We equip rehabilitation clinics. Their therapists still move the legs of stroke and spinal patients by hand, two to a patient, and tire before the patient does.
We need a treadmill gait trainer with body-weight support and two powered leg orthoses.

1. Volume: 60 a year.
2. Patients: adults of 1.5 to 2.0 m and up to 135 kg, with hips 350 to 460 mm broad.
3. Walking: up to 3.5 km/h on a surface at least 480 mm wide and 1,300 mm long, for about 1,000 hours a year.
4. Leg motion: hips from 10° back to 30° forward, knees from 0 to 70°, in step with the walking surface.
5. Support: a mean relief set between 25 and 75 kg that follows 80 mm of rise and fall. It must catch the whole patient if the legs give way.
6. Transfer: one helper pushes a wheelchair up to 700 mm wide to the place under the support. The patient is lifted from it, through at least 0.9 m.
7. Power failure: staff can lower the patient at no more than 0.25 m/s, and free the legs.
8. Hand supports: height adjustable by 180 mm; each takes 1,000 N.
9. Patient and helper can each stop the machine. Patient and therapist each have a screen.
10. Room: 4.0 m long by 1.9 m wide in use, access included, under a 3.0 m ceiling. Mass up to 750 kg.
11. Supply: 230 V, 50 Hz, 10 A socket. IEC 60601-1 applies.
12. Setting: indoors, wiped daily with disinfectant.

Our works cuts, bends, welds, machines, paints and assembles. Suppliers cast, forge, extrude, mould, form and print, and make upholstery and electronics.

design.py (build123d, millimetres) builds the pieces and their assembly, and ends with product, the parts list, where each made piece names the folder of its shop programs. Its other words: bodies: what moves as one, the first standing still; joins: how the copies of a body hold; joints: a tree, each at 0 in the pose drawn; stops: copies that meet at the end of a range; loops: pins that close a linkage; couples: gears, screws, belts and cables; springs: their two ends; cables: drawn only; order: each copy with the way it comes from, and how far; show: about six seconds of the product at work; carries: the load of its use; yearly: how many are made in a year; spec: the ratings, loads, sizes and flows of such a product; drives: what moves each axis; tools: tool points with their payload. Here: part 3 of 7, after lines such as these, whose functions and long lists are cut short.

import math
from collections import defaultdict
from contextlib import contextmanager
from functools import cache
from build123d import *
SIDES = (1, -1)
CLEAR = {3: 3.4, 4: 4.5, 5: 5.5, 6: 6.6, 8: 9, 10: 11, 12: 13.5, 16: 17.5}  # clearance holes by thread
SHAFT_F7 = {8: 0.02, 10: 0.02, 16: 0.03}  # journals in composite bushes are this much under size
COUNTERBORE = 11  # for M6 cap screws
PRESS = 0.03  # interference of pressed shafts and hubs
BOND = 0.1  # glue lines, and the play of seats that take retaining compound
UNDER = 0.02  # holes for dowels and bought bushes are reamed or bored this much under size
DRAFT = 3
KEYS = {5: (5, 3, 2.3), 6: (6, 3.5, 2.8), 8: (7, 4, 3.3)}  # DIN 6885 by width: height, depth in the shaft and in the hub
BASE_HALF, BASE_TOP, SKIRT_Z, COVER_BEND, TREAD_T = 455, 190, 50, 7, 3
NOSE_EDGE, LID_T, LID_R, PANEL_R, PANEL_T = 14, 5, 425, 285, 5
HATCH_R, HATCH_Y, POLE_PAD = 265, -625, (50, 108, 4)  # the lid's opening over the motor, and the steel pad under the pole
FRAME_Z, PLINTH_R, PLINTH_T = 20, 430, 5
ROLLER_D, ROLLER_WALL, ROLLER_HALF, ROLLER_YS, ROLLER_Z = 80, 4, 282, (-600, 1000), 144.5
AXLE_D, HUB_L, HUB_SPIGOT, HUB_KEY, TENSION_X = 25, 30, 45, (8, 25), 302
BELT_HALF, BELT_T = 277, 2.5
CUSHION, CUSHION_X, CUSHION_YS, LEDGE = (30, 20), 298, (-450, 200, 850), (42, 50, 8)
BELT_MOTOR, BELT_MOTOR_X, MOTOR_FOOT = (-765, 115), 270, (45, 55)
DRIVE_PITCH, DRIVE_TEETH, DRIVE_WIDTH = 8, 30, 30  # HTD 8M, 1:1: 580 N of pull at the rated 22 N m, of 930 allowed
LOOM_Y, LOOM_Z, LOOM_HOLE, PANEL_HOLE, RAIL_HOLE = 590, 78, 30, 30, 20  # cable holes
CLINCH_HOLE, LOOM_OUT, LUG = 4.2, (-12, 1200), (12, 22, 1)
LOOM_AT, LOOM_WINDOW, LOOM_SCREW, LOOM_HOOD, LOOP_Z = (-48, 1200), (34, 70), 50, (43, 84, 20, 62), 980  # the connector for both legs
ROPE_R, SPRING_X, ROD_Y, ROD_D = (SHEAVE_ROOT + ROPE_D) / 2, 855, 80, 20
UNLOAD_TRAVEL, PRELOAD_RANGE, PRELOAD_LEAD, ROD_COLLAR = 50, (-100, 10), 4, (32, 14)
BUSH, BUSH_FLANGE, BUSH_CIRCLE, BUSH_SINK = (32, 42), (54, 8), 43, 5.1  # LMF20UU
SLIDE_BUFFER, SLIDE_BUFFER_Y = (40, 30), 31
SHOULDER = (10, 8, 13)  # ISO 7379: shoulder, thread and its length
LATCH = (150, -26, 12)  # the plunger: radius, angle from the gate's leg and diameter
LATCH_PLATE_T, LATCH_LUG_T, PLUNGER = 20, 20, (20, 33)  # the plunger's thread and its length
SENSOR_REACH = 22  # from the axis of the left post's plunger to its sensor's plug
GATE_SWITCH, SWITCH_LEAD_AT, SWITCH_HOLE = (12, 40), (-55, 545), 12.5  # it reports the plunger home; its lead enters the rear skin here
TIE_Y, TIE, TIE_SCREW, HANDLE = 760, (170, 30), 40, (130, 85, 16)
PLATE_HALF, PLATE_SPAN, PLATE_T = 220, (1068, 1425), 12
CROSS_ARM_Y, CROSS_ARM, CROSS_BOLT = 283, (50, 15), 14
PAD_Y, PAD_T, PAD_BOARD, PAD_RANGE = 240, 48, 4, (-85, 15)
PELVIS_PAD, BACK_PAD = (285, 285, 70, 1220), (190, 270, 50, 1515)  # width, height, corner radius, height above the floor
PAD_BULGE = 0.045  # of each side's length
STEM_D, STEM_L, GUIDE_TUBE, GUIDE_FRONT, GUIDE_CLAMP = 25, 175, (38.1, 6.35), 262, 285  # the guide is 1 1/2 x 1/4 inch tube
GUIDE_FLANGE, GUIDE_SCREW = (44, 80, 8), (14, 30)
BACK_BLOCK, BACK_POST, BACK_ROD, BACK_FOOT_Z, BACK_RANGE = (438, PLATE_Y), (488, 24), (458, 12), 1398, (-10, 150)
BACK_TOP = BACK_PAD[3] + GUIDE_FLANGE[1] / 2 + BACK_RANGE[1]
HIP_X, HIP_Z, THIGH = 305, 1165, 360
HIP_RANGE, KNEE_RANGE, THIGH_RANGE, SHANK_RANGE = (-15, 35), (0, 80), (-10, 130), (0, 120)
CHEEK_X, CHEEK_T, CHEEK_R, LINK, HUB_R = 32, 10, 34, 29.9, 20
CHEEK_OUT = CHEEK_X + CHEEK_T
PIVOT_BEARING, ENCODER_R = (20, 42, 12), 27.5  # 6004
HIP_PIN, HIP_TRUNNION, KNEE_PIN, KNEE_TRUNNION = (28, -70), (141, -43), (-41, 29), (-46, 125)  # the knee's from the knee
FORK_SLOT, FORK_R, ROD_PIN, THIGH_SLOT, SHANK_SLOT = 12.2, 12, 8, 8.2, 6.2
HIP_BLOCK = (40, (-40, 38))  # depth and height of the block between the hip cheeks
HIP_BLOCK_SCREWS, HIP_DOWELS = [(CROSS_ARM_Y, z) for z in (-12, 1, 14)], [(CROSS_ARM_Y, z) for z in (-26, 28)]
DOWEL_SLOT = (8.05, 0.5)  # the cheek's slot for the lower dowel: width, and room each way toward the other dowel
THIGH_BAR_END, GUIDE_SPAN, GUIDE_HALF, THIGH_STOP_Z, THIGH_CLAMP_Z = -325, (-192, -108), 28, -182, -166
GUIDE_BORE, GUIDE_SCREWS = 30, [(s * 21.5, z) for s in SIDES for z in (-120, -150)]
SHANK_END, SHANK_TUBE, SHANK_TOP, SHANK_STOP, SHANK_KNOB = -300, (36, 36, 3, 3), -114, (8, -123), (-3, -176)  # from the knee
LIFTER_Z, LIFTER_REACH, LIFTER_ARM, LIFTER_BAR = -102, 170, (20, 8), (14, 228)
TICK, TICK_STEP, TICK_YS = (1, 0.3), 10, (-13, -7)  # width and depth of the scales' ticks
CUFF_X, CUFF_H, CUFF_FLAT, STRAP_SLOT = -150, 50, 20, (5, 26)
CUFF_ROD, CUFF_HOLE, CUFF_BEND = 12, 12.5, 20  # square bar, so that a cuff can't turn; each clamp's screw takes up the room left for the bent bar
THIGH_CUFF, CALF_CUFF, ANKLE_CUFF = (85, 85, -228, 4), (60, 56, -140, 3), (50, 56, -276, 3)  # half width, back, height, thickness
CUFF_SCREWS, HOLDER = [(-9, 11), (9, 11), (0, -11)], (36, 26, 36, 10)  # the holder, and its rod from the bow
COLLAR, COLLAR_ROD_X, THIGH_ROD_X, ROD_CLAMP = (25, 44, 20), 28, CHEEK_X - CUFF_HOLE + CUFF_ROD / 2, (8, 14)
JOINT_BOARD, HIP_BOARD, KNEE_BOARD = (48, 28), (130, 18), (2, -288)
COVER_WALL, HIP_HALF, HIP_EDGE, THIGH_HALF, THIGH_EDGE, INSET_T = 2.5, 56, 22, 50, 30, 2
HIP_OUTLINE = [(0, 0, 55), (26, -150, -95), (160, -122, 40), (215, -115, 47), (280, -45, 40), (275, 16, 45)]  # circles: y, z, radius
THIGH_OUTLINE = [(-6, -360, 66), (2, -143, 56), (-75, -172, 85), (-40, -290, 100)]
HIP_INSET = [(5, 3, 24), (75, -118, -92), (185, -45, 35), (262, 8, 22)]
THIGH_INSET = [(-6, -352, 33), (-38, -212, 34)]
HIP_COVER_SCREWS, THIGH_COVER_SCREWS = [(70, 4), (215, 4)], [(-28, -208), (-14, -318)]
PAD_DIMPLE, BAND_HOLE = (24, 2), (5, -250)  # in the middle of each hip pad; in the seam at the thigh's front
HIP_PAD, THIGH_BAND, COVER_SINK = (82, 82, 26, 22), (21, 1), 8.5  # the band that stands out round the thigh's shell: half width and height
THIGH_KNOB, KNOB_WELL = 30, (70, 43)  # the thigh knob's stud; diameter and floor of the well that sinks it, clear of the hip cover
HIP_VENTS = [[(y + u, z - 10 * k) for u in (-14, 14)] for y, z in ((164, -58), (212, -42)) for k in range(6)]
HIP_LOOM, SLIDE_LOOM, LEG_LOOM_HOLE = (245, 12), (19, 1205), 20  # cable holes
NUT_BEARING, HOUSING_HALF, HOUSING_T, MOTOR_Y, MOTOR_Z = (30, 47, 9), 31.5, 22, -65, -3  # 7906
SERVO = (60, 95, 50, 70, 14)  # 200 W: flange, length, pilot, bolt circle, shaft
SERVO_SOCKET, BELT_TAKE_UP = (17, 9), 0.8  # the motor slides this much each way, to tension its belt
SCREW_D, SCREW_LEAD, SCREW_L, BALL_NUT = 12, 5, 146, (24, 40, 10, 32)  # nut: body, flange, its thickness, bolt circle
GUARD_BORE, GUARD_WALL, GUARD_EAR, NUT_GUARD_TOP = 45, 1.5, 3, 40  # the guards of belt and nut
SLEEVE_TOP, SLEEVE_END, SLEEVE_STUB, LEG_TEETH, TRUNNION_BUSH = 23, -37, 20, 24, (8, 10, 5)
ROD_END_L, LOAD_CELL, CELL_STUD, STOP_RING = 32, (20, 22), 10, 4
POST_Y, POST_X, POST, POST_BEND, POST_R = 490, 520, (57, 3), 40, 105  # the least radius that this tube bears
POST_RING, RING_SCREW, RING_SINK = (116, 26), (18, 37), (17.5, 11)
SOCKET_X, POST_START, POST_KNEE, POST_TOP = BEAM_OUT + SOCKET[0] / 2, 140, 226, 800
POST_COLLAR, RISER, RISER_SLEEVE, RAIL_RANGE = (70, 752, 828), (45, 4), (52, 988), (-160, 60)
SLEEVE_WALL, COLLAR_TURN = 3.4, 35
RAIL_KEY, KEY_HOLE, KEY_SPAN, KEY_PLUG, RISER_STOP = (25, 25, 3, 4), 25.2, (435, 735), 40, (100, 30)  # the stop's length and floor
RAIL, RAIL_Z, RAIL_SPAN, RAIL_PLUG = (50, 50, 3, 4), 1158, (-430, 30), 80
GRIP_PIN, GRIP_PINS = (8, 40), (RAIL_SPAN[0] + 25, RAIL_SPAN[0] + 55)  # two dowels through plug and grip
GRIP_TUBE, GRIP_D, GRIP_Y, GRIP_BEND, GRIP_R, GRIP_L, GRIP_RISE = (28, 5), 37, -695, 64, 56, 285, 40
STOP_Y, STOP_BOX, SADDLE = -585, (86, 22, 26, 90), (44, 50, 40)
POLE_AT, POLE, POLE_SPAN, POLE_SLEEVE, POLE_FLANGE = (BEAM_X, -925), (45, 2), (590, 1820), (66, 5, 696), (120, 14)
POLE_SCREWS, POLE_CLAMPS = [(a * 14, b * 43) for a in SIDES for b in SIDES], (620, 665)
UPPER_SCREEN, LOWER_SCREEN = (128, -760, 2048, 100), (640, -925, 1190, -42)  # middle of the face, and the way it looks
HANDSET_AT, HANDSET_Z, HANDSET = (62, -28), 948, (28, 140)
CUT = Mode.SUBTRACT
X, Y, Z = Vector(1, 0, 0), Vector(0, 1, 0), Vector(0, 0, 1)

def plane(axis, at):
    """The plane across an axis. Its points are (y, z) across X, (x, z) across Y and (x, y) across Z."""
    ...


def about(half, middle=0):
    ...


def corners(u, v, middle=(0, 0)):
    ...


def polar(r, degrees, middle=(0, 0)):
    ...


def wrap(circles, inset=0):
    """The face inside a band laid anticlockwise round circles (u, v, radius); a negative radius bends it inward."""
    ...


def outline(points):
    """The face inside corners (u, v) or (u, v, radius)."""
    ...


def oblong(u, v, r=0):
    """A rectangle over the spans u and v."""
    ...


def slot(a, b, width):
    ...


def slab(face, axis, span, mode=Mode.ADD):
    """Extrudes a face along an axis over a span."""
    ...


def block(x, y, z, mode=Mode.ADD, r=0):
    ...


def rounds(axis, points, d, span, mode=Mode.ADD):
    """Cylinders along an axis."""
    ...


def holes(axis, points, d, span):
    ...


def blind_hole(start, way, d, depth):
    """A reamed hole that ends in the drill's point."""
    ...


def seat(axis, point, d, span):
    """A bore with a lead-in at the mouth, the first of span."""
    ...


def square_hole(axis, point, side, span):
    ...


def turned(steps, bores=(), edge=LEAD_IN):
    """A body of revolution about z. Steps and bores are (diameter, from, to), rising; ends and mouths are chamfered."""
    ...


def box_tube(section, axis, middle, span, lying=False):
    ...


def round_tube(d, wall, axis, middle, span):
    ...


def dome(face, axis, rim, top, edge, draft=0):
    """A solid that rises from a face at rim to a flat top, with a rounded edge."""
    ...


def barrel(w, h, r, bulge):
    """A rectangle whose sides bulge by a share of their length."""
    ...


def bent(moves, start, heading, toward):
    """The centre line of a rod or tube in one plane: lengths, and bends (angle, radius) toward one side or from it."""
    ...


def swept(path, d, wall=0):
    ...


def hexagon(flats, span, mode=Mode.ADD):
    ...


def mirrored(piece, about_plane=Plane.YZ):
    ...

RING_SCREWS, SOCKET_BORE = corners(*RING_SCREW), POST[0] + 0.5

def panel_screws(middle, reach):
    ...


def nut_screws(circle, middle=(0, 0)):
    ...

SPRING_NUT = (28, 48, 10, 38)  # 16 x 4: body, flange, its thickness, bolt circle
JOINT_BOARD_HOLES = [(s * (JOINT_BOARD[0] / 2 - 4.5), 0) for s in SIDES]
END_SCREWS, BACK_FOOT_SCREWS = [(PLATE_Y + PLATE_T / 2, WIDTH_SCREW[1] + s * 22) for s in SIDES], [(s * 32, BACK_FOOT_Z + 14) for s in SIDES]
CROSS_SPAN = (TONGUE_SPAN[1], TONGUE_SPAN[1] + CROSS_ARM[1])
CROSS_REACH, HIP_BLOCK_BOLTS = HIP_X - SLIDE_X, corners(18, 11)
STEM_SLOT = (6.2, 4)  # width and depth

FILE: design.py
STEM_GROOVE = [GUIDE_CLAMP - PAD_Y - v for v in PAD_RANGE]


def make_pad_stem():
    """Along z from the pad. The stop screw runs in its groove and keeps it from turning."""
    with BuildPart() as part:
        rounds("Z", [(0, 0)], STEM_D, (0, STEM_L))
        holes("Z", [(0, 0)], 10, (0, 24))
        slab(slot(*[(0, z) for z in STEM_GROOVE], STEM_SLOT[0]), "Y", (-STEM_D, STEM_SLOT[1] - STEM_D / 2), CUT)
    return part.part


def pad_board(pad):
    w, h, r, _ = pad
    with BuildPart() as part:
        slab(barrel(w - 16, h - 16, r - 8, PAD_BULGE), "Y", (-PAD_BOARD, 0))
        holes("Y", [(0, 0)], CLEAR[10], (-PAD_BOARD, 0))
    return part.part


def make_pelvis_board():
    return pad_board(PELVIS_PAD)


def make_back_board():
    return pad_board(BACK_PAD)


def pad(w, h, r, t, pocket):
    with BuildPart() as part:
        add(dome(barrel(w, h, r, PAD_BULGE), "Z", 0, t, 0.6 * t, DRAFT))
        if pocket:  # for the head of the stem's screw
            with Locations((0, 0, 4)):
                Cone(13, 12, 8, mode=CUT)
    return part.part


def make_pelvis_pad():
    return pad(*PELVIS_PAD[:3], PAD_T, True)


def make_back_pad():
    return pad(*BACK_PAD[:3], PAD_T, True)


def make_hip_pad():
    d, depth = PAD_DIMPLE
    with BuildPart() as part:
        add(pad(*HIP_PAD, False))
        with Locations((0, 0, HIP_PAD[3] - depth / 2)):
            Cone(d / 2 - depth, d / 2, depth, mode=CUT)
    return part.part


def make_post_foot():
    span = (BACK_FOOT_Z, PLATE_SPAN[1])
    with BuildPart() as part:
        block(about(42), BACK_BLOCK, span)
        for y, d in (BACK_POST, BACK_ROD):
            holes("Z", [(0, y)], d + BOND, span)
        holes("Y", BACK_FOOT_SCREWS, CLEAR[6], BACK_BLOCK)
    return part.part


BACK_CAP, BACK_STOP_WALL, BACK_TICK_YS = 30, 1.9, (-4, 4)
BACK_TICKS = [BACK_PAD[3] + GUIDE_FLANGE[1] / 2 + v for v in range(*BACK_RANGE, TICK_STEP)]


def make_back_post():
    with BuildPart() as part:
        rounds("Z", [(0, 0)], BACK_POST[1], (BACK_FOOT_Z, BACK_TOP))
        holes("Z", [(0, 0)], 8, (BACK_TOP, BACK_TOP - 22))
        for z in BACK_TICKS:  # read at the slider's upper edge
            block((-BACK_POST[1], TICK[1] - BACK_POST[1] / 2), BACK_TICK_YS, about(TICK[0] / 2, z), CUT)
    return part.part


def make_back_rod():
    with BuildPart() as part:
        rounds("Z", [(0, 0)], BACK_ROD[1], (BACK_FOOT_Z, BACK_TOP + BACK_CAP))
    return part.part


def make_back_stop():
    with BuildPart() as part:
        round_tube(BACK_ROD[1] + 4, BACK_STOP_WALL, "Z", (0, 0), (PLATE_SPAN[1], BACK_PAD[3] - GUIDE_FLANGE[1] / 2 + BACK_RANGE[0]))
    return part.part


def make_back_cap():
    with BuildPart() as part:
        turned([(42, 0, BACK_CAP)], [(CLEAR[8], 0, 10), (15, 10, BACK_CAP)], 2)
    return part.part


def make_back_slider():
    half = GUIDE_FLANGE[1] / 2
    with BuildPart() as part:
        block(about(GUIDE_FLANGE[0] / 2), (BACK_BLOCK[0], BACK_BLOCK[1] + 7), about(half))
        for y, d in (BACK_POST, BACK_ROD):
            holes("Z", [(0, y)], d + 0.2, about(half))
        holes("Y", corners(*GUIDE_SCREW), 5, (BACK_BLOCK[0], BACK_BLOCK[0] + 17))
        holes("Y", [(0, 0)], 6, (BACK_BLOCK[1] + 7, BACK_POST[0]))
    return part.part


# ---------------------------------------------------------------- leg actuator

MOTOR_STEP_Y = MOTOR_Y + SERVO[0] / 2 + 2
SERVO_SCREWS = corners(SERVO[3] / math.sqrt(8), SERVO[3] / math.sqrt(8), (0, MOTOR_Y))
MOTOR_HOLE, MOTOR_SLOTS = SERVO[2] + 2, [[(x, y + s * BELT_TAKE_UP) for s in SIDES] for x, y in SERVO_SCREWS]
GUARD_SCREWS = [(s * (HOUSING_HALF - 4), -28) for s in SIDES]


def make_actuator_housing():
    top, front = HOUSING_T / 2, MOTOR_Y - SERVO[0] / 2
    with BuildPart() as part:
        slab(outline([(-HOUSING_HALF, front, 4), (HOUSING_HALF, front, 4), (HOUSING_HALF, 28, 14), (-HOUSING_HALF, 28, 14)]), "Z", (-top, top))
        block(about(HOUSING_HALF), (front, MOTOR_STEP_Y), (MOTOR_Z, top), CUT)
        holes("Z", [(0, 0)], NUT_BEARING[1] - 5, (-top, top))
        for s in SIDES:
            seat("Z", (0, 0), NUT_BEARING[1] - UNDER, (s * top, s * (top - NUT_BEARING[2])))
            blind_hole((s * HOUSING_HALF, 0, 0), -s * X, TRUNNION_BUSH[1], TRUNNION_BUSH[2] + 0.4)
        seat("Z", (0, MOTOR_Y), MOTOR_HOLE, (MOTOR_Z, -top))
        for ends in MOTOR_SLOTS:
            slab(slot(*ends, CLEAR[5]), "Z", (MOTOR_Z, -top), CUT)
        for s in SIDES:
            holes("Z", GUARD_SCREWS, 3, (s * top, s * (top - 9)))
    return part.part


def make_pulley_guard():
    top, floor, across, wall, ear = -HOUSING_T / 2, SLEEVE_END + 3, GUARD_BORE, GUARD_WALL, GUARD_EAR
    with BuildPart() as part:
        slab(slot((0, 0), (0, MOTOR_Y), across + 2 * wall), "Z", (floor - wall, top))
        slab(slot(*GUARD_SCREWS, 8), "Z", (top - ear, top))
        slab(slot((0, 0), (0, MOTOR_Y), across), "Z", (floor, top), CUT)
        holes("Z", [(0, 0)], 35, (floor - wall, floor))
        block(about(across), (2 * MOTOR_Y, MOTOR_Y + 8), (floor - wall, floor + 3.5), CUT)  # the motor pulley's flange closes this end
        holes("Z", GUARD_SCREWS, CLEAR[3], (top - ear, top))
        block(about(across), about(6.5, SERVO_SCREWS[0][1]), (top - 6, top), CUT)  # for the motor's nuts
    return part.part


def make_nut_guard():
    """It shuts in the turning nut and its screws. Only the ball screw, which doesn't turn, and its stop ring pass through."""
    foot, r = HOUSING_T / 2, GUARD_BORE / 2 + GUARD_WALL
    with BuildPart() as part:
        slab(wrap([(0, 0, r), *[(*p, 4) for p in GUARD_SCREWS[::-1]]]), "Z", (foot, foot + GUARD_EAR))
        rounds("Z", [(0, 0)], 2 * r, (foot, NUT_GUARD_TOP))
        holes("Z", [(0, 0)], GUARD_BORE, (foot, NUT_GUARD_TOP - GUARD_WALL))
        holes("Z", [(0, 0)], 20, (foot, NUT_GUARD_TOP))
        holes("Z", GUARD_SCREWS, CLEAR[3], (foot, foot + GUARD_EAR))
    return part.part


def make_nut_sleeve():
    top = HOUSING_T / 2
    with BuildPart() as part:
        turned([(SLEEVE_STUB, SLEEVE_END, 0.5 - top), (NUT_BEARING[0] + 0.01, 0.5 - top, top), (35, top, top + 1), (BALL_NUT[1] + 2, top + 1, SLEEVE_TOP)],
               [(SCREW_D + 2, SLEEVE_END, -7.5), (BALL_NUT[0] + 0.05, -7.5, SLEEVE_TOP)])
        holes("Z", nut_screws(BALL_NUT[3]), 4, (SLEEVE_TOP, SLEEVE_TOP - 9))
    return part.part


TRUNNION_HEAD, TRUNNION_RELIEF = (22, 3), (9.4, 3)


def make_trunnion():
    """An M12 pivot screw. Its head bears on the cheek at z = 0, and takes a pin spanner."""
    (head, high), (neck, wide) = TRUNNION_HEAD, TRUNNION_RELIEF
    with BuildPart() as part:
        turned([(TRUNNION_BUSH[0] - SHAFT_F7[8], HOUSING_HALF - TRUNNION_BUSH[2] + 0.2 - CHEEK_OUT, -CHEEK_T), (12, -CHEEK_T, -wide), (neck, -wide, 0), (head, 0, high)])
        holes("Z", [(s * 8, 0) for s in SIDES], 3, (0, high))
    return part.part


# ---------------------------------------------------------------- legs

CHEEK = about(CHEEK_T / 2)


def encoder_screws(pivot):
    return [polar(ENCODER_R, a, pivot) for a in (90, 270)]


def board_screws(middle):
    return [(middle[0] + u, middle[1] + v) for u, v in JOINT_BOARD_HOLES]


DOWEL_SLOT_ENDS = [(CROSS_ARM_Y, z) for z in about(DOWEL_SLOT[1], HIP_DOWELS[0][1])]


def make_hip_cheek():
    """The upper dowel locates it on the block, and the lower one clocks it in a slot."""
    rear, (low, high) = CROSS_ARM_Y + HIP_BLOCK[0] / 2, HIP_BLOCK[1]
    with BuildPart() as part:
        slab(wrap([(0, 0, CHEEK_R), (*HIP_TRUNNION, 16), (HIP_COVER_SCREWS[1][0], low - 39, -40), (rear - 15, low + 16, 15),
                (rear - 20, high - 20, 20), (60, high - 20, 20)]), "X", CHEEK)
        holes("X", [(0, 0)], PIVOT_BEARING[1], CHEEK)
        holes("X", [HIP_TRUNNION], 12, CHEEK)
        holes("X", HIP_BLOCK_SCREWS, CLEAR[6], CHEEK)
        holes("X", HIP_DOWELS[1:], 8 + UNDER, CHEEK)
        slab(slot(*DOWEL_SLOT_ENDS, DOWEL_SLOT[0]), "X", CHEEK, CUT)
        holes("X", encoder_screws((0, 0)), CLEAR[3], CHEEK)
        holes("X", board_screws(HIP_BOARD), 3, CHEEK)
        holes("X", HIP_COVER_SCREWS, 4, CHEEK)
        holes("X", [HIP_LOOM], LEG_LOOM_HOLE, CHEEK)
    return part.part


def make_hip_block():
    depth, (low, high) = HIP_BLOCK
    with BuildPart() as part:
        block(about(CHEEK_X), about(depth / 2, CROSS_ARM_Y), (low, high))
        for s in SIDES:
            holes("X", HIP_BLOCK_SCREWS, 6, (s * CHEEK_X, s * (CHEEK_X - 16)))
        holes("X", HIP_DOWELS, 8 - UNDER, about(CHEEK_X))
        holes("Z", [(x, CROSS_ARM_Y + y) for x, y in HIP_BLOCK_BOLTS], 8, (low, low + 22))
    return part.part


KNEE = (0, -THIGH)
KNEE_DRIVE_AT, KNEE_PIN_AT = (KNEE_TRUNNION[0], KNEE_TRUNNION[1] - THIGH), (KNEE_PIN[0], KNEE_PIN[1] - THIGH)
ROD_SET_SCREW = (ROD_CLAMP[0], THIGH_CUFF[2])
ROD_CLAMP_SCREWS = [(ROD_CLAMP[0], THIGH_CUFF[2] + s * ROD_CLAMP[1]) for s in SIDES]


def make_thigh_cheek():
    top, r = GUIDE_SPAN[1] - 12, 12
    with BuildPart() as part:
        slab(wrap([(*KNEE, CHEEK_R), (GUIDE_HALF + 2 - r, top, r), (r - GUIDE_HALF - 2, top, r), (*KNEE_DRIVE_AT, 16)]), "X", CHEEK)
        holes("X", [KNEE], PIVOT_BEARING[1], CHEEK)
        holes("X", [KNEE_DRIVE_AT], 12, CHEEK)
        holes("X", GUIDE_SCREWS, CLEAR[6], CHEEK)
        holes("X", ROD_CLAMP_SCREWS, CLEAR[5], CHEEK)
        holes("X", [ROD_SET_SCREW], 6, CHEEK)
        holes("X", encoder_screws(KNEE), CLEAR[3], CHEEK)
        holes("X", board_screws(KNEE_BOARD), 3, CHEEK)
        holes("X", THIGH_COVER_SCREWS, 4, CHEEK)
    return part.part


def make_thigh_guide():
    with BuildPart() as part:
        block(about(CHEEK_X), about(GUIDE_HALF), GUIDE_SPAN)
        block(about(GUIDE_BORE / 2), about(GUIDE_BORE / 2), GUIDE_SPAN, CUT)
        for s in SIDES:
            holes("X", GUIDE_SCREWS, 6, (s * CHEEK_X, s * (CHEEK_X - 16)))
        holes("X", [(0, THIGH_STOP_Z)], 8 - UNDER, about(CHEEK_X))
        holes("Y", [(0, THIGH_CLAMP_Z)], 8, (GUIDE_HALF, 0))
    return part.part


LINK_X = about(LINK / 2)
HIP_FORK = ((54.5, -45), (54.5, -100), 80)  # the side cutter's way and diameter


THIGH_TICKS = [GUIDE_SPAN[1] - v for v in range(THIGH_RANGE[0], THIGH_RANGE[1] + 1, TICK_STEP)]
SHANK_TICKS = [SHANK_TOP - v for v in range(SHANK_RANGE[0], SHANK_RANGE[1] + 1, TICK_STEP)]


def length_scale(levels):
    """It is read at the upper edge of what slides on the link."""
    for z in levels:
        slab(slot(*[(y, z) for y in TICK_YS], TICK[0]), "X", (LINK / 2 - TICK[1], LINK / 2), CUT)


def make_thigh_link():
    """Its rounded end clears the knee's lever at the shortest setting."""
    half, r = LINK / 2, 6
    with BuildPart() as part:
        slab(wrap([(0, 0, HUB_R), (-half - 20, -30, -20), (r - half, THIGH_BAR_END + r, r), (half - r, THIGH_BAR_END + r, r), (half + 10, HIP_PIN[1] - 24, -10),
                (*HIP_PIN, FORK_R)]), "X", LINK_X)
        seat("X", (0, 0), PIVOT_BEARING[0], LINK_X[::-1])
        holes("X", [HIP_PIN], ROD_PIN - UNDER, LINK_X)
        slab(slot(*HIP_FORK), "X", about(FORK_SLOT / 2), CUT)
        slab(slot(*[(0, THIGH_STOP_Z - v) for v in THIGH_RANGE], THIGH_SLOT), "X", LINK_X, CUT)  # ends the length's travel
        length_scale(THIGH_TICKS)
    return part.part


KNEE_FORK = (26, math.degrees(math.atan2(KNEE_PIN[1], KNEE_PIN[0])))  # the fork's floor: from the pivot, and toward where
KNEE_WAIST = (-5, 41, -20)  # the lever's hollow, in which the load cell lies while the stop ring gives


def make_shank_link():
    half = LINK / 2
    with BuildPart() as part:
        slab(wrap([(0, 0, HUB_R), KNEE_WAIST, (*KNEE_PIN, FORK_R), (-half - 20, -30, -20), (-half, SHANK_END, 0), (half, SHANK_END, 0),
                (half + 20, -30, -20)]), "X", LINK_X)
        seat("X", (0, 0), PIVOT_BEARING[0], LINK_X[::-1])
        holes("X", [KNEE_PIN], ROD_PIN - UNDER, LINK_X)
        slab(Rot(0, 0, KNEE_FORK[1]) * oblong((KNEE_FORK[0], 80), about(40)), "X", about(FORK_SLOT / 2), CUT)
        slab(slot(*[(SHANK_STOP[0], SHANK_STOP[1] - v) for v in SHANK_RANGE], SHANK_SLOT), "X", LINK_X, CUT)
        holes("X", [(s * 7.5, LIFTER_Z) for s in SIDES], 5, LINK_X)
        length_scale(SHANK_TICKS)
    return part.part


PIVOT_HALF = CHEEK_X - 3 + PIVOT_BEARING[2]


def make_pivot_shaft():
    d, hub = PIVOT_BEARING[0], LINK / 2
    with BuildPart() as part:
        turned([(d, -PIVOT_HALF, -hub), (d + PRESS, -hub, hub), (d, hub, PIVOT_HALF)])
    return part.part


def make_pivot_spacer():
    span = (LINK / 2, CHEEK_X - 3)
    with BuildPart() as part:
        turned([(25, *span)], [(PIVOT_BEARING[0] + 0.1, *span)], 0.3)
    return part.part


def make_rod_clamp():
    (y, step), span = ROD_CLAMP, (CHEEK_X - 16, CHEEK_X)
    with BuildPart() as part:
        block(span, about(16, y), about(step + 8))
        square_hole("Y", (CHEEK_X - CUFF_HOLE / 2, 0), CUFF_HOLE, about(16, y))
        holes("X", [(y, s * step) for s in SIDES], 5, span)
    return part.part


def make_shank_tube():
    with BuildPart() as part:
        box_tube(SHANK_TUBE, "Z", (0, 0), (SHANK_END, SHANK_TOP))
        holes("X", [SHANK_STOP], 6 - UNDER, about(SHANK_TUBE[0]))
        holes("X", [SHANK_KNOB], CLEAR[6], about(SHANK_TUBE[0]))
    return part.part


def make_shank_boss():
    with BuildPart() as part:
        turned([(14, 0, 8)], [(6, 0, 8)])
    return part.part


def make_cuff_collar():
    half, reach, t = COLLAR
    with BuildPart() as part:
        block((-half, reach), about(half), about(t / 2), r=6)
        block(about(SHANK_TUBE[0] / 2 + 0.15), about(SHANK_TUBE[0] / 2 + 0.15), about(t / 2), CUT, r=2)
        square_hole("Y", (COLLAR_ROD_X, 0), CUFF_HOLE, about(half))
        holes("X", [(0, 0)], 6, (reach, COLLAR_ROD_X))
        holes("Y", [(0, 0)], 6, (half, 0))
    return part.part


def cuff_rod_moves(cuff, x, front):
    """Back along y from the clamp at x, then inward behind the cuff."""
    return [cuff[1] + HOLDER[3] - front - CUFF_BEND, (90, CUFF_BEND), x - CUFF_X + 48]


ROD_FRONTS = (-10, -38)
THIGH_ROD, SHANK_ROD = cuff_rod_moves(THIGH_CUFF, THIGH_ROD_X, ROD_FRONTS[0]), cuff_rod_moves(CALF_CUFF, COLLAR_ROD_X, ROD_FRONTS[1])


def cuff_rod(moves, x, front):
    with BuildPart() as part:
        sweep(plane("Y", front) * oblong(about(CUFF_ROD / 2, x), about(CUFF_ROD / 2)), bent(moves, (x, front, 0), Y, -X))
    return part.part


def make_thigh_cuff_rod():
    return cuff_rod(THIGH_ROD, THIGH_ROD_X, ROD_FRONTS[0])


def make_shank_cuff_rod():
    return cuff_rod(SHANK_ROD, COLLAR_ROD_X, ROD_FRONTS[1])


def make_cuff_holder():
    w, d, h, rod = HOLDER
    with BuildPart() as part:
        block(about(w / 2), (0, d), about(h / 2))
        square_hole("X", (rod, 0), CUFF_HOLE, about(w / 2))
        holes("Y", CUFF_SCREWS, 4, (0, 12))
        holes("Y", [(0, 0)], 6, (rod, d))
    return part.part


def cuff_bow(cuff):
    """Open to the front; its back lies on y = 0. The patient's padded strap goes through its slots."""
    half, back, _, t = cuff
    r, front = half - CUFF_FLAT, -back - 12
    with BuildPart() as part:
        for inset, mode in ((0, Mode.ADD), (t, CUT)):
            a = half - inset
            slab(outline([(-a, front), (a, front), (a, -inset, r - inset), (-a, -inset, r - inset)]), "Z", about(CUFF_H / 2), mode)
        holes("Y", CUFF_SCREWS, CLEAR[4], (-t, 0))
        slab(slot(*[(front + 10, z) for z in about(STRAP_SLOT[1] / 2)], STRAP_SLOT[0]), "X", about(half), CUT)
    return part.part


def make_thigh_bow():
    return cuff_bow(THIGH_CUFF)


def make_calf_bow():
    return cuff_bow(CALF_CUFF)


def make_ankle_bow():
    return cuff_bow(ANKLE_CUFF)


def make_lifter_arm():
    h, t = LIFTER_ARM
    with BuildPart() as part:
        slab(oblong((-LIFTER_REACH - 12, LINK / 2 + 2), about(h / 2), 4), "X", about(t / 2))
        holes("X", [(s * 7.5, 0) for s in SIDES], CLEAR[5], about(t))
        holes("X", [(-LIFTER_REACH, 0)], CLEAR[6], about(t))
    return part.part


def make_lifter_bar():
    d, length = LIFTER_BAR
    with BuildPart() as part:
        rounds("Z", [(0, 0)], d, (0, length))
        holes("Z", [(0, 0)], 6, (0, 18))
        holes("Z", [(0, 0)], 6, (length - 18, length))
    return part.part

def leg_cover(circles, half, edge, screws):
    """The half of a cover on the +x side, with a sunk boss for each screw into the cheek."""
    with BuildPart() as part:
        add(dome(wrap(circles), "X", 0, half, edge))
        add(dome(wrap(circles, COVER_WALL), "X", 0, half - COVER_WALL, edge - COVER_WALL), mode=CUT)
        rounds("X", screws, 14, (CHEEK_OUT, half - 1))
        holes("X", screws, COVER_SINK, (CHEEK_OUT + 3, half))
        holes("X", screws, CLEAR[4], (CHEEK_OUT, half))
    return part.part


def hip_cover():
    with BuildPart() as part:
        add(leg_cover(HIP_OUTLINE, HIP_HALF, HIP_EDGE, HIP_COVER_SCREWS))
        slab(outline([(-62, -14), (0, -14), (88, -40), (88, -100), (-62, -100)]), "X", (0, 17), CUT)  # for the thigh and the rod
        block((0, 27), (-40, 30), (-100, -25), CUT)  # for the cables
    return part.part


def make_left_outer_hip_cover():
    return hip_cover()


def make_right_outer_hip_cover():
    return mirrored(hip_cover())


def make_right_inner_hip_cover():
    with BuildPart() as part:
        add(hip_cover())
        arm_z = [z - HIP_Z for z in CROSS_SPAN]
        slab(oblong(about(CROSS_ARM[0] / 2 + 2, CROSS_ARM_Y), (arm_z[0] - 2, arm_z[1] + 2), 2), "X", (0, HIP_HALF), CUT)
        holes("X", [HIP_LOOM], LEG_LOOM_HOLE, (CHEEK_OUT, HIP_HALF))
        holes("X", HIP_BLOCK_SCREWS, COVER_SINK, (CHEEK_OUT, HIP_HALF))
        for ends in HIP_VENTS:  # over the motor
            slab(slot(*ends, 5), "X", (CHEEK_OUT, HIP_HALF), CUT)
    return part.part


def make_left_inner_hip_cover():
    return mirrored(make_right_inner_hip_cover())


def make_thigh_shell_a():
    well, floor = KNOB_WELL
    with BuildPart() as cup:
        rounds("Y", [(0, THIGH_CLAMP_Z)], well + 2 * COVER_WALL, (floor - COVER_WALL, 70))
        add(dome(wrap(THIGH_OUTLINE, 1), "X", 0, THIGH_HALF - 1, THIGH_EDGE - 1), mode=Mode.INTERSECT)
    with BuildPart() as part:
        add(leg_cover(THIGH_OUTLINE, THIGH_HALF, THIGH_EDGE, THIGH_COVER_SCREWS))
        slab(wrap(THIGH_OUTLINE, -THIGH_BAND[1]) - wrap(THIGH_OUTLINE, 1), "X", (0, THIGH_BAND[0]))
        block((0, 26), (-36, 36), (-110, -80), CUT)  # for the thigh link and the cables
        slab(outline([(-60, -400), (0, -THIGH), (75, -328), (75, -440), (-60, -440)]), "X", (0, 17), CUT)  # for the shank
        add(cup.part)
        holes("Y", [(0, THIGH_CLAMP_Z)], well, (floor, 70))
        holes("Y", [(0, THIGH_CLAMP_Z)], 11, (40, 70))
        holes("Y", [(0, BAND_HOLE[1])], BAND_HOLE[0], (-170, -130))
        square_hole("Y", (THIGH_ROD_X, THIGH_CUFF[2]), CUFF_ROD + 2, (35, 70))
        holes("X", [ROD_SET_SCREW], CLEAR[6], (CHEEK_OUT, THIGH_HALF))  # for the cuff's set screw
    return part.part


def make_thigh_shell_b():
    return mirrored(make_thigh_shell_a())


def inset(circles, screws):
    with BuildPart() as part:
        slab(wrap(circles), "X", about(INSET_T / 2))
        holes("X", screws, COVER_SINK, about(INSET_T / 2))  # so that the cover comes off
    return part.part


def make_hip_inset():
    return inset(HIP_INSET, HIP_COVER_SCREWS)


def make_thigh_inset():
    return inset(THIGH_INSET, THIGH_COVER_SCREWS)


# ---------------------------------------------------------------- handrails

POST_CRANK = (POST_X - SOCKET_X - 2 * POST_R * (1 - math.cos(math.radians(POST_BEND)))) / math.sin(math.radians(POST_BEND))
POST_RISE = 2 * POST_R * math.sin(math.radians(POST_BEND)) + POST_CRANK * math.cos(math.radians(POST_BEND))
POST_BORE = POST[0] - 2 * POST[1]
POST_MOVES = [POST_KNEE - POST_START, (POST_BEND, POST_R), POST_CRANK, (-POST_BEND, POST_R), POST_TOP - POST_KNEE - POST_RISE]


def make_rail_post():
    with BuildPart() as part:
        swept(bent(POST_MOVES, (0, 0, POST_START), Z, X), *POST)
    return part.part


def make_rail_key():
    """It stands in the post and keeps the riser from turning; the cable runs through it."""
    with BuildPart() as part:
        box_tube(RAIL_KEY, "Z", (0, 0), KEY_SPAN)
    return part.part


KEY_PLUG_SPAN = (KEY_SPAN[0], KEY_SPAN[0] + KEY_PLUG)


def make_key_plug():
    with BuildPart() as part:
        turned([(POST_BORE - 3 * BOND, *KEY_PLUG_SPAN)])
        square_hole("Z", (0, 0), KEY_HOLE, KEY_PLUG_SPAN)
    return part.part


def make_post_ring():
    d, h = POST_RING
    with BuildPart() as part:
        turned([(d, 0, h)], [(POST[0] + 0.4, 0, h)], 2)
        holes("Z", RING_SCREWS, CLEAR[10], (0, h))
        holes("Z", RING_SCREWS, RING_SINK[0], (h, h - RING_SINK[1]))
    return part.part


COLLAR_CLAMP_Z = (POST_TOP + POST_COLLAR[2]) / 2


def make_post_collar():
    d, low, high = POST_COLLAR
    with BuildPart() as part:
        turned([(d, low, high)], [(POST[0] + 0.3, low, POST_TOP), (RISER[0] + 0.3, POST_TOP, high)], 1)
        holes("Y", [(0, COLLAR_CLAMP_Z)], 10, (-d, 0))
        holes("Y", [(0, low + 20)], 6, (-d, 0))
    return part.part


RISER_STOP_SPAN = (POST_TOP - RAIL_RANGE[1] - RISER_STOP[0], POST_TOP - RAIL_RANGE[1])
RISER_LOW, RAIL_UNDER = RISER_STOP_SPAN[0] + RISER_STOP[1], RAIL_Z - RAIL[1] / 2


def make_riser():
    with BuildPart() as part:
        round_tube(*RISER, "Z", (0, 0), (RISER_LOW, RAIL_UNDER))
    return part.part


def make_riser_stop():
    low, high = RISER_STOP_SPAN
    with BuildPart() as part:
        turned([(POST_BORE - 0.6, low, high)], [(KEY_HOLE - 0.2, low, RISER_LOW), (RISER[0] + BOND, RISER_LOW, high)])
        square_hole("Z", (0, 0), KEY_HOLE, (low, RISER_LOW))
    return part.part


def make_riser_sleeve():
    with BuildPart() as part:
        round_tube(RISER_SLEEVE[0], SLEEVE_WALL, "Z", (0, 0), (RISER_SLEEVE[1], RAIL_UNDER))
    return part.part


RAIL_SCREWS, RAIL_CLAMP = (RAIL_SPAN[0] + 15, RAIL_SPAN[0] + 65), RAIL_SPAN[0] + 40


def make_rail():
    with BuildPart() as part:
        box_tube(RAIL, "Y", (0, RAIL_Z), RAIL_SPAN)
        holes("Z", [(0, 0)], RAIL_HOLE, (RAIL_UNDER, RAIL_Z))
        holes("Z", [(0, y) for y in (*RAIL_SCREWS, RAIL_CLAMP)], CLEAR[8], (RAIL_UNDER, RAIL_Z))
    return part.part


def make_rail_plug():
    w, h, wall, r = RAIL
    span = (RAIL_SPAN[0], RAIL_SPAN[0] + RAIL_PLUG)
    with BuildPart() as part:
        slab(oblong(about(w / 2 - wall - 0.5), (RAIL_UNDER + wall, RAIL_UNDER + h - wall - 1), 2), "Y", span)
        holes("Y", [(0, RAIL_Z)], GRIP_TUBE[0] + 0.2, span)
        holes("X", [(y, RAIL_Z) for y in GRIP_PINS], GRIP_PIN[0] - UNDER, about(w / 2))
        holes("Z", [(0, y) for y in (*RAIL_SCREWS, RAIL_CLAMP)], 8, (RAIL_UNDER, RAIL_Z))
    return part.part


GRIP_START = RAIL_SPAN[0] + RAIL_PLUG + 60
GRIP_TANGENT = GRIP_R * math.tan(math.radians(GRIP_BEND / 2))
GRIP_MOVES = [GRIP_START - GRIP_Y - GRIP_TANGENT, (GRIP_BEND, GRIP_R), GRIP_L]
GRIP_LEAN = 90 - GRIP_RISE
GRIP_PIN_HOLE, GRIP_WIRE_HOLE = GRIP_PIN[0] + 0.2, 8


def grip_tube(s):
    """Drawn with its bend toward +z. Two dowels take its torque through both walls; they lie level, where leaning on it bends it least"""
    with BuildPart() as part:
        swept(bent(GRIP_MOVES, (0, GRIP_START, 0), -Y, Z), *GRIP_TUBE)
        with Locations(Rot(0, s * GRIP_LEAN, 0)):
            with Locations(*[Pos(0, y, 0) * Rot(0, 90, 0) for y in GRIP_PINS]):
                Cylinder(GRIP_PIN_HOLE / 2, 2 * GRIP_TUBE[0], mode=CUT)
            with Locations((0, STOP_Y, 0)):
                Cylinder(GRIP_WIRE_HOLE / 2, GRIP_TUBE[0], align=(Align.CENTER, Align.CENTER, Align.MIN), mode=CUT)
    return part.part


def make_grip_tube():
    return grip_tube(1)


def make_right_grip_tube():
    return grip_tube(-1)


def make_stop_saddle():
    w, d, h = SADDLE
    with BuildPart() as part:
        block(about(w / 2), about(d / 2), about(h / 2))
        holes("Y", [(0, 0)], GRIP_TUBE[0] + 0.2, about(d / 2))
        holes("Z", [(0, 0)], 6, (-h / 2, 0))
        holes("Z", [(0, 0)], 10, (h / 2, 0))  # for the cable
        holes("Z", [(s * 17.5, 0) for s in SIDES], CLEAR[4], about(h / 2))
    return part.part


# ---------------------------------------------------------------- pole


POLE_FOOT = BASE_TOP + LID_T + POLE_PAD[2]


def make_pole_pad():
    """It stands in a window of the nose cover, so that the pole's screws clamp only steel."""
    w, l, t = POLE_PAD
    with BuildPart() as part:
        block(about(w / 2), about(l / 2), (-t, 0), r=10)
        holes("Z", POLE_SCREWS, CLEAR[6], (-t, 0))
        holes("Z", [(0, 0)], LOOM_HOLE, (-t, 0))
    return part.part


def make_pole_flange():
    d, t = POLE_FLANGE
    with BuildPart() as part:
        turned([(d, 0, t)], [(LOOM_HOLE + 5, 0, t)], 2)
        holes("Z", POLE_SCREWS, CLEAR[6], (0, t))
        holes("Z", POLE_SCREWS, COUNTERBORE, (t, t - 7))
    return part.part


def make_pole_sleeve():
    d, wall, top = POLE_SLEEVE
    with BuildPart() as part:
        round_tube(d, wall, "Z", (0, 0), (POLE_FOOT + POLE_FLANGE[1], top))
        holes("X", [(0, z) for z in POLE_CLAMPS], 5, (-d, 0))
    return part.part


def make_pole_bush():
    d, wall, top = POLE_SLEEVE
    with BuildPart() as part:
        turned([(d - 2 * wall - 0.3, POLE_SPAN[0] - 6, top), (d, top, top + 4)],
                [(POLE[0] - 8, POLE_SPAN[0] - 6, POLE_SPAN[0]), (POLE[0] + 0.2, POLE_SPAN[0], top + 4)])
        holes("X", [(0, z) for z in POLE_CLAMPS], CLEAR[5], (-d, 0))
    return part.part


LOWER_CABLE_Z, ARM_SCREW_ZS = LOWER_SCREEN[2] - 60, (POLE_SPAN[1] - 20, POLE_SPAN[1] - 60)


def make_pole():
    with BuildPart() as part:
        round_tube(*POLE, "Z", (0, 0), POLE_SPAN)
        holes("Y", [(0, LOWER_CABLE_Z)], 14, (POLE[0], 0))
        holes("Y", [(0, z) for z in ARM_SCREW_ZS], CLEAR[6], (POLE[0], 0))
    return part.part


def make_handset_shelf():
    with BuildPart() as part:
        slab(wrap([(0, 0, POLE[0] / 2 + 9), (*HANDSET_AT, 22)]), "Z", about(5))
        holes("Z", [(0, 0)], POLE[0] + 0.3, about(5))
        holes("Z", [HANDSET_AT], CLEAR[5], about(5))
        holes("X", [(0, 0)], 5, (-POLE[0], 0))
    return part.part


def make_handset_cup():
    with BuildPart() as part:
        turned([(42, 0, 40)], [(5, 0, 10), (HANDSET[0] + 1, 10, 40)])
    return part.part


# ---------------------------------------------------------------- standard parts

HEADS = {  # diameter, height and socket by thread
    "ISO4762": {3: (5.5, 3, 2.5), 4: (7, 4, 3), 5: (8.5, 5, 4), 6: (10, 6, 5), 8: (13, 8, 6), 10: (16, 10, 8), 12: (18, 12, 10)},
    "ISO7380": {3: (5.7, 1.65, 2), 4: (7.6, 2.2, 2.5), 5: (9.5, 2.75, 3), 6: (10.5, 3.3, 4), 8: (14, 4.4, 5), 10: (17.5, 5.5, 6)},
}


def make_cap_screw(d, length):
    head, height, socket = HEADS["ISO4762"][d]
    with BuildPart() as part:
        turned([(d, -length, 0), (head, 0, height)], edge=0.1 * d)
        hexagon(socket, (0.45 * height, height), CUT)
    return part.part


def make_button_screw(d, length):
    head, height, socket = HEADS["ISO7380"][d]
    with BuildPart() as part:
        with BuildSketch(Plane.XZ):
            with BuildLine():
                Polyline((0.4 * head / 2 + 0.4, height), (0, height), (0, -length), (0.4 * d, -length), (d / 2, 0.1 * d - length), (d / 2, 0),
                        (head / 2, 0), (head / 2, 0.15 * height))
                RadiusArc((head / 2, 0.15 * height), (0.4 * head / 2 + 0.4, height), -0.7 * head)
            make_face()
        revolve(axis=Axis.Z)
        hexagon(socket, (0.4 * height, height), CUT)
    return part.part


def make_hex_screw(d, length, flats, height):
    with BuildPart() as part:
        turned([(d, -length, 0)], edge=0.6)
        hexagon(flats, (0, height))
    return part.part


def make_shoulder_screw(length):
    """The shoulder ends on z = 0."""
    d, thread_d, thread_l = SHOULDER
    with BuildPart() as part:
        turned([(thread_d, -thread_l, 0), (d - SHAFT_F7[d], 0, length), (16, length, length + 7)])
        hexagon(5, (length + 3, length + 7), CUT)
    return part.part


def make_set_screw(d, length):
    with BuildPart() as part:
        turned([(d, -length, 0)], edge=0.08 * d)
        hexagon(d / 2, (-0.35 * length, 0), CUT)
    return part.part


def make_threaded_rod(d, length):
    with BuildPart() as part:
        turned([(d, -length, 0)])
    return part.part


def make_dowel(d, length):
    with BuildPart() as part:
        turned([(d, 0, length)])
    return part.part


def make_ring(bore, outside, height):
    """A washer, spacer, collar or buffer on z = 0."""
    with BuildPart() as part:
        turned([(outside, 0, height)], [(bore, 0, height)], 0)
    return part.part


def make_collar():
    with BuildPart() as part:
        add(make_ring(ROD_D, *ROD_COLLAR))
        holes("X", [(0, ROD_COLLAR[1] / 2)], 6, (0, ROD_COLLAR[0]))
    return part.part


def make_linear_bush():
    """The flange lies under z = 0."""
    (d, length), (flange, t) = BUSH, BUSH_FLANGE
    with BuildPart() as part:
        turned([(flange, -t, 0), (d, 0, length - t)], [(ROD_D + 0.04, -t, length - t)], 0.3)
        holes("Z", nut_screws(BUSH_CIRCLE), CLEAR[5], (-t, 0))
        holes("Z", nut_screws(BUSH_CIRCLE), 9, (-t, BUSH_SINK - t))
    return part.part


def make_slide_buffer():
    with BuildPart() as part:
        turned([(8, -16, 0), (SLIDE_BUFFER[0], 0, SLIDE_BUFFER[1])])
    return part.part


def make_gate_switch():
    """Its hexagon seats on z = 0. The plunger is drawn as the latch's pin holds it, 1.5 in from its free place"""
    d, length = GATE_SWITCH
    thread_l = LATCH_PLATE_T - LATCH[2] - 1
    with BuildPart() as part:
        turned([(5, LATCH[2] - LATCH_PLATE_T - 1, -thread_l), (d, -thread_l, 0), (d, 0, length)])
        hexagon(17, (0, 6))
    return part.part


def make_loom_socket():
    """The skin's face lies on z = 0."""
    w, h, collar, _ = LOOM_HOOD
    with BuildPart() as part:
        block(about(LOOM_WINDOW[0] / 2 - 0.5), about(LOOM_WINDOW[1] / 2 - 0.5), (-25, 0), r=3)
        block(about(w / 2), about(LOOM_SCREW + 6), (0, 3), r=4)
        block(about(w / 2 - 2), about(h / 2 - 2), (3, collar), r=4)
        holes("Z", panel_screws((0, 0), LOOM_SCREW), CLEAR[3], (0, 3))
    return part.part


GLAND_OUT, GLAND_DROP = sum(LOOM_HOOD[2:]) / 2, LOOM_HOOD[1] / 2 + 25


def make_loom_plug():
    """Its gland points down."""
    w, h, collar, top = LOOM_HOOD
    with BuildPart() as part:
        block(about(w / 2), about(h / 2), (collar, top), r=5)
        rounds("Y", [(0, GLAND_OUT)], 34, (-GLAND_DROP, -h / 2))
    return part.part


def make_standoff(d, length):
    """Hexagon, male and female, on z = 0 with its stud below."""
    with BuildPart() as part:
        hexagon(2 * d, (0, length))
        rounds("Z", [(0, 0)], d, (-8, 0))
        holes("Z", [(0, 0)], d, (length - 10, length))
    return part.part


def make_nut(d, flats, height):
    with BuildPart() as part:
        hexagon(flats, (0, height))
        holes("Z", [(0, 0)], d, (0, height))
    return part.part


def make_nylon_nut():
    with BuildPart() as part:
        add(make_nut(8, 13, 6.8))
        turned([(12, 6.8, 9.2)], [(8, 6.8, 9.2)], 0)
    return part.part


def make_clinch_nut():
    with BuildPart() as part:
        turned([(CLINCH_HOLE, -0.9, 0), (6.3, 0, 1.5)], [(3, -0.9, 1.5)], 0)
    return part.part


def make_hub_key():
    width, length = HUB_KEY
    with BuildPart() as part:
        slab(slot(*[(x, 0) for x in about((length - width) / 2)], width), "Z", (0, KEYS[width][0]))
    return part.part


def shaft_key(d, width, span, side=1):
    """The key that a motor's shaft comes with, toward y."""
    block(about(width / 2), (0, side * (d / 2 + KEYS[width][0] - KEYS[width][1])), span)


def make_plunger_body():
    """Its hexagon seats on z = 0."""
    d, length = PLUNGER
    with BuildPart() as part:
        turned([(d, -length, 0)])
        hexagon(22, (0, 10))
        holes("Z", [(0, 0)], LATCH[2] + 0.06, (-length, 10))
    return part.part


def make_sensor_plunger_body():
    """The sensor is clipped on once the body is screwed in."""
    with BuildPart() as part:
        add(make_plunger_body())
        block(about(4), (8, SENSOR_REACH), (1, 9))
    return part.part


def make_plunger_pin():
    with BuildPart() as part:
        turned([(LATCH[2], -PLUNGER[1] - LATCH[2], 10.3), (20, 10.3, 28), (33, 28, 42.3)], edge=1)
    return part.part


def make_bush(bore, outside, flange, flange_t, length):
    """The flange lies under z = 0."""
    with BuildPart() as part:
        turned([(flange, -flange_t, 0), (outside, 0, length)], [(bore, -flange_t, length)], 0.3)
    return part.part


def make_inner_ring(bore, outside, width):
    with BuildPart() as part:
        turned([(bore + 0.28 * (outside - bore), 0, width)], [(bore, 0, width)], 0.3)
    return part.part


def make_outer_ring(bore, outside, width, snap=False):
    """With balls and seals; the snap ring's far face lies 3 from the near end."""
    steps = [(outside, 0, 1.9), (outside + 4.3, 1.9, 3), (outside, 3, width)] if snap else [(outside, 0, width)]
    inside = bore + 0.28 * (outside - bore) + 0.4
    with BuildPart() as part:
        turned(steps, [(outside - 4, 0, 0.4), (inside, 0.4, width - 0.4), (outside - 4, width - 0.4, width)], 0.2)
    return part.part


def make_foot():
    with BuildPart() as part:
        turned([(60, 0, 10), (30, 10, 14)], edge=1)
        hexagon(18, (14, FRAME_Z))
        rounds("Z", [(0, 0)], 12, (FRAME_Z, SKIRT_Z - 1))
    return part.part


def make_cushion():
    d, h = CUSHION
    with BuildPart() as part:
        turned([(8, -LEDGE[2], 0), (d, 0, h)])
        holes("Z", [(0, 0)], 8, (h - 10, h))
    return part.part


def make_knob(d, length, across, height):
    """A star knob with a stud; the stud's tip lies at z = -length."""
    with BuildPart() as part:
        turned([(d, -length, 0), (0.5 * across, 0, 0.3 * height), (across, 0.3 * height, height)], edge=0.1 * d)
        holes("Z", [polar(0.62 * across, a) for a in range(0, 360, 72)], 0.4 * across, (0, height))
    return part.part


def make_lever(d, length, reach, slope=0.2):
    """A clamping lever with a stud; the handle points along x."""
    with BuildPart() as part:
        turned([(d, -length, 0), (2 * d, 0, 2.6 * d)], edge=0.1 * d)
        slab(wrap([(0, 1.9 * d, 0.65 * d), (reach, 1.9 * d + slope * reach, 0.5 * d)]), "Y", about(0.7 * d))
    return part.part


def make_ball_knob(d, thread):
    with BuildPart() as part:
        Sphere(d / 2)
        holes("Z", [(0, 0)], thread, (0, d / 2))
    return part.part


def make_handle():
    span, height, d = HANDLE
    with BuildPart() as part:
        swept(bent([height - 30, (90, 22), span - 44, (90, 22), height - 30], (0, -span / 2, 0), Z, Y), d)
        holes("Z", [(0, s * span / 2) for s in SIDES], 8, (0, 16))
    return part.part


HTD = {5: (0.57, 1.2, 3.05, 0.6), 8: (0.69, 1.9, 5.2, 0.8)}  # by pitch: the belt inside and outside its pitch line; a groove's diameter and how far it is sunk


def pulley_radius(pitch, teeth):
    return teeth * pitch / (2 * math.pi) - HTD[pitch][0]


def make_pulley(pitch, teeth, bore, width, hub=0, hub_l=0, key=None):
    """HTD. The hub's end lies on z = 0; the set screw's hole, in the hub or between the teeth, points along x, the keyway along y."""
    r, top, (groove, sunk) = pulley_radius(pitch, teeth), hub_l + width + 3, HTD[pitch][2:]
    with BuildPart() as part:
        turned([(hub, 0, hub_l)] * bool(hub) + [(2 * r + 5, hub_l, hub_l + 1), (2 * r, hub_l + 1, top - 1), (2 * r + 5, top - 1, top)], [(bore, 0, top)], 0.3)
        holes("Z", [polar(r - sunk, 360 * k / teeth) for k in range(teeth)], groove, (hub_l + 1, top - 1))
        holes("X", [(0, (hub_l or top) / 2)], 4, (0, hub or r))
        if key:
            block(about(key / 2), (0, bore / 2 + KEYS[key][2]), (0, top), CUT)
    return part.part


def band(wheels, t, span):
    """An endless belt on wheels (u, v, radius); a timing belt is drawn without its teeth"""
    with BuildPart() as part:
        slab(wrap(wheels, -t), "Z", span)
        slab(wrap(wheels), "Z", span, CUT)
    return part.part


def make_leg_belt():
    return band([(0, y, pulley_radius(5, LEG_TEETH)) for y in (0, MOTOR_Y)], sum(HTD[5][:2]), about(4.5))


def make_drive_belt():
    wheels = [(*at, pulley_radius(DRIVE_PITCH, DRIVE_TEETH)) for at in (BELT_MOTOR, (ROLLER_YS[0], ROLLER_Z))]
    return band(wheels, sum(HTD[DRIVE_PITCH][:2]), about(DRIVE_WIDTH / 2))


def make_running_belt():
    return band([(y, ROLLER_Z, ROLLER_D / 2) for y in ROLLER_YS], BELT_T, about(BELT_HALF))


def servo_body(axis, middle, size, span):
    """A servo's square body with cut corners, and its encoder cap at the far end."""
    cut = 0.2 * size
    u, v, h = *middle, size / 2
    corners8 = [(h, h - cut), (h - cut, h), (cut - h, h), (-h, h - cut), (-h, cut - h), (cut - h, -h), (h - cut, -h), (h, cut - h)]
    cap = span[1] - math.copysign(0.3 * size, span[1] - span[0])
    slab(outline([(u + a * 0.98, v + b * 0.98) for a, b in corners8]), axis, (span[0], cap))
    rounds(axis, [middle], 0.9 * size, (cap, span[1]))


def make_leg_motor():
    """Its flange's face lies on z = 0, the shaft points down."""
    size, length, pilot, circle, shaft = SERVO
    with BuildPart() as part:
        block(about(size / 2), about(size / 2), (0, 7), r=4)
        servo_body("Z", (0, 0), size, (7, length))
        holes("Z", corners(circle / math.sqrt(8), circle / math.sqrt(8)), 10, (7, length))
        rounds("Z", [(0, 0)], pilot - 0.02, (-3, 0))
        holes("Z", corners(circle / math.sqrt(8), circle / math.sqrt(8)), CLEAR[5], (0, 7))
        holes("Z", [(0, 0)], shaft + 0.1, (-3, 20))
        block(about(7, SERVO_SOCKET[0]), about(SERVO_SOCKET[1]), (length, length + 10), r=2)  # keyed socket for power and encoder
    return part.part


def make_leg_motor_shaft():
    with BuildPart() as part:
        turned([(SERVO[4], -30, 20)])
        shaft_key(SERVO[4], 5, (-28, -8), -1)
    return part.part


def make_leg_screw():
    """The shoulder lies on z = 0, the stud for the load cell below."""
    with BuildPart() as part:
        turned([(8, -CELL_STUD, 0), (SCREW_D, 0, SCREW_L)])
        holes("Z", [(0, 0)], 6, (SCREW_L - 14, SCREW_L))
    return part.part


def ball_nut(screw, body, flange, flange_t, circle, bolt):
    """The flange stands on z = 0, the body hangs below."""
    with BuildPart() as part:
        turned([(body, -30, 0), (flange, 0, flange_t)], [(screw + 0.1, -30, flange_t)])
        holes("Z", nut_screws(circle), CLEAR[bolt], (0, flange_t))
    return part.part


def make_leg_nut():
    return ball_nut(SCREW_D, *BALL_NUT, 4)


def make_spring_nut():
    return ball_nut(16, *SPRING_NUT, 5)


def make_lock_nut():
    with BuildPart() as part:
        turned([(32, 0, 6)], [(SLEEVE_STUB, 0, 6)])
        holes("Z", [polar(16, a) for a in range(45, 360, 90)], 4, (0, 6))
    return part.part


def make_load_cell():
    d, h = LOAD_CELL
    with BuildPart() as part:
        turned([(d, 0, h)])
        holes("Z", [(0, 0)], 8, (0, CELL_STUD + 0.6))
        holes("Z", [(0, 0)], 8, (h - CELL_STUD - 0.6, h))
    return part.part


def make_rod_end():
    """M8; the eye lies at the origin about x, the stud points up. Its flat sides fill the fork, and keep the ball screw from turning."""
    with BuildPart() as part:
        rounds("X", [(0, 0)], 24, about(6))
        rounds("Z", [(0, 0)], 8, (8, ROD_END_L + CELL_STUD))
        holes("X", [(0, 0)], ROD_PIN + 0.04, about(6))
    return part.part
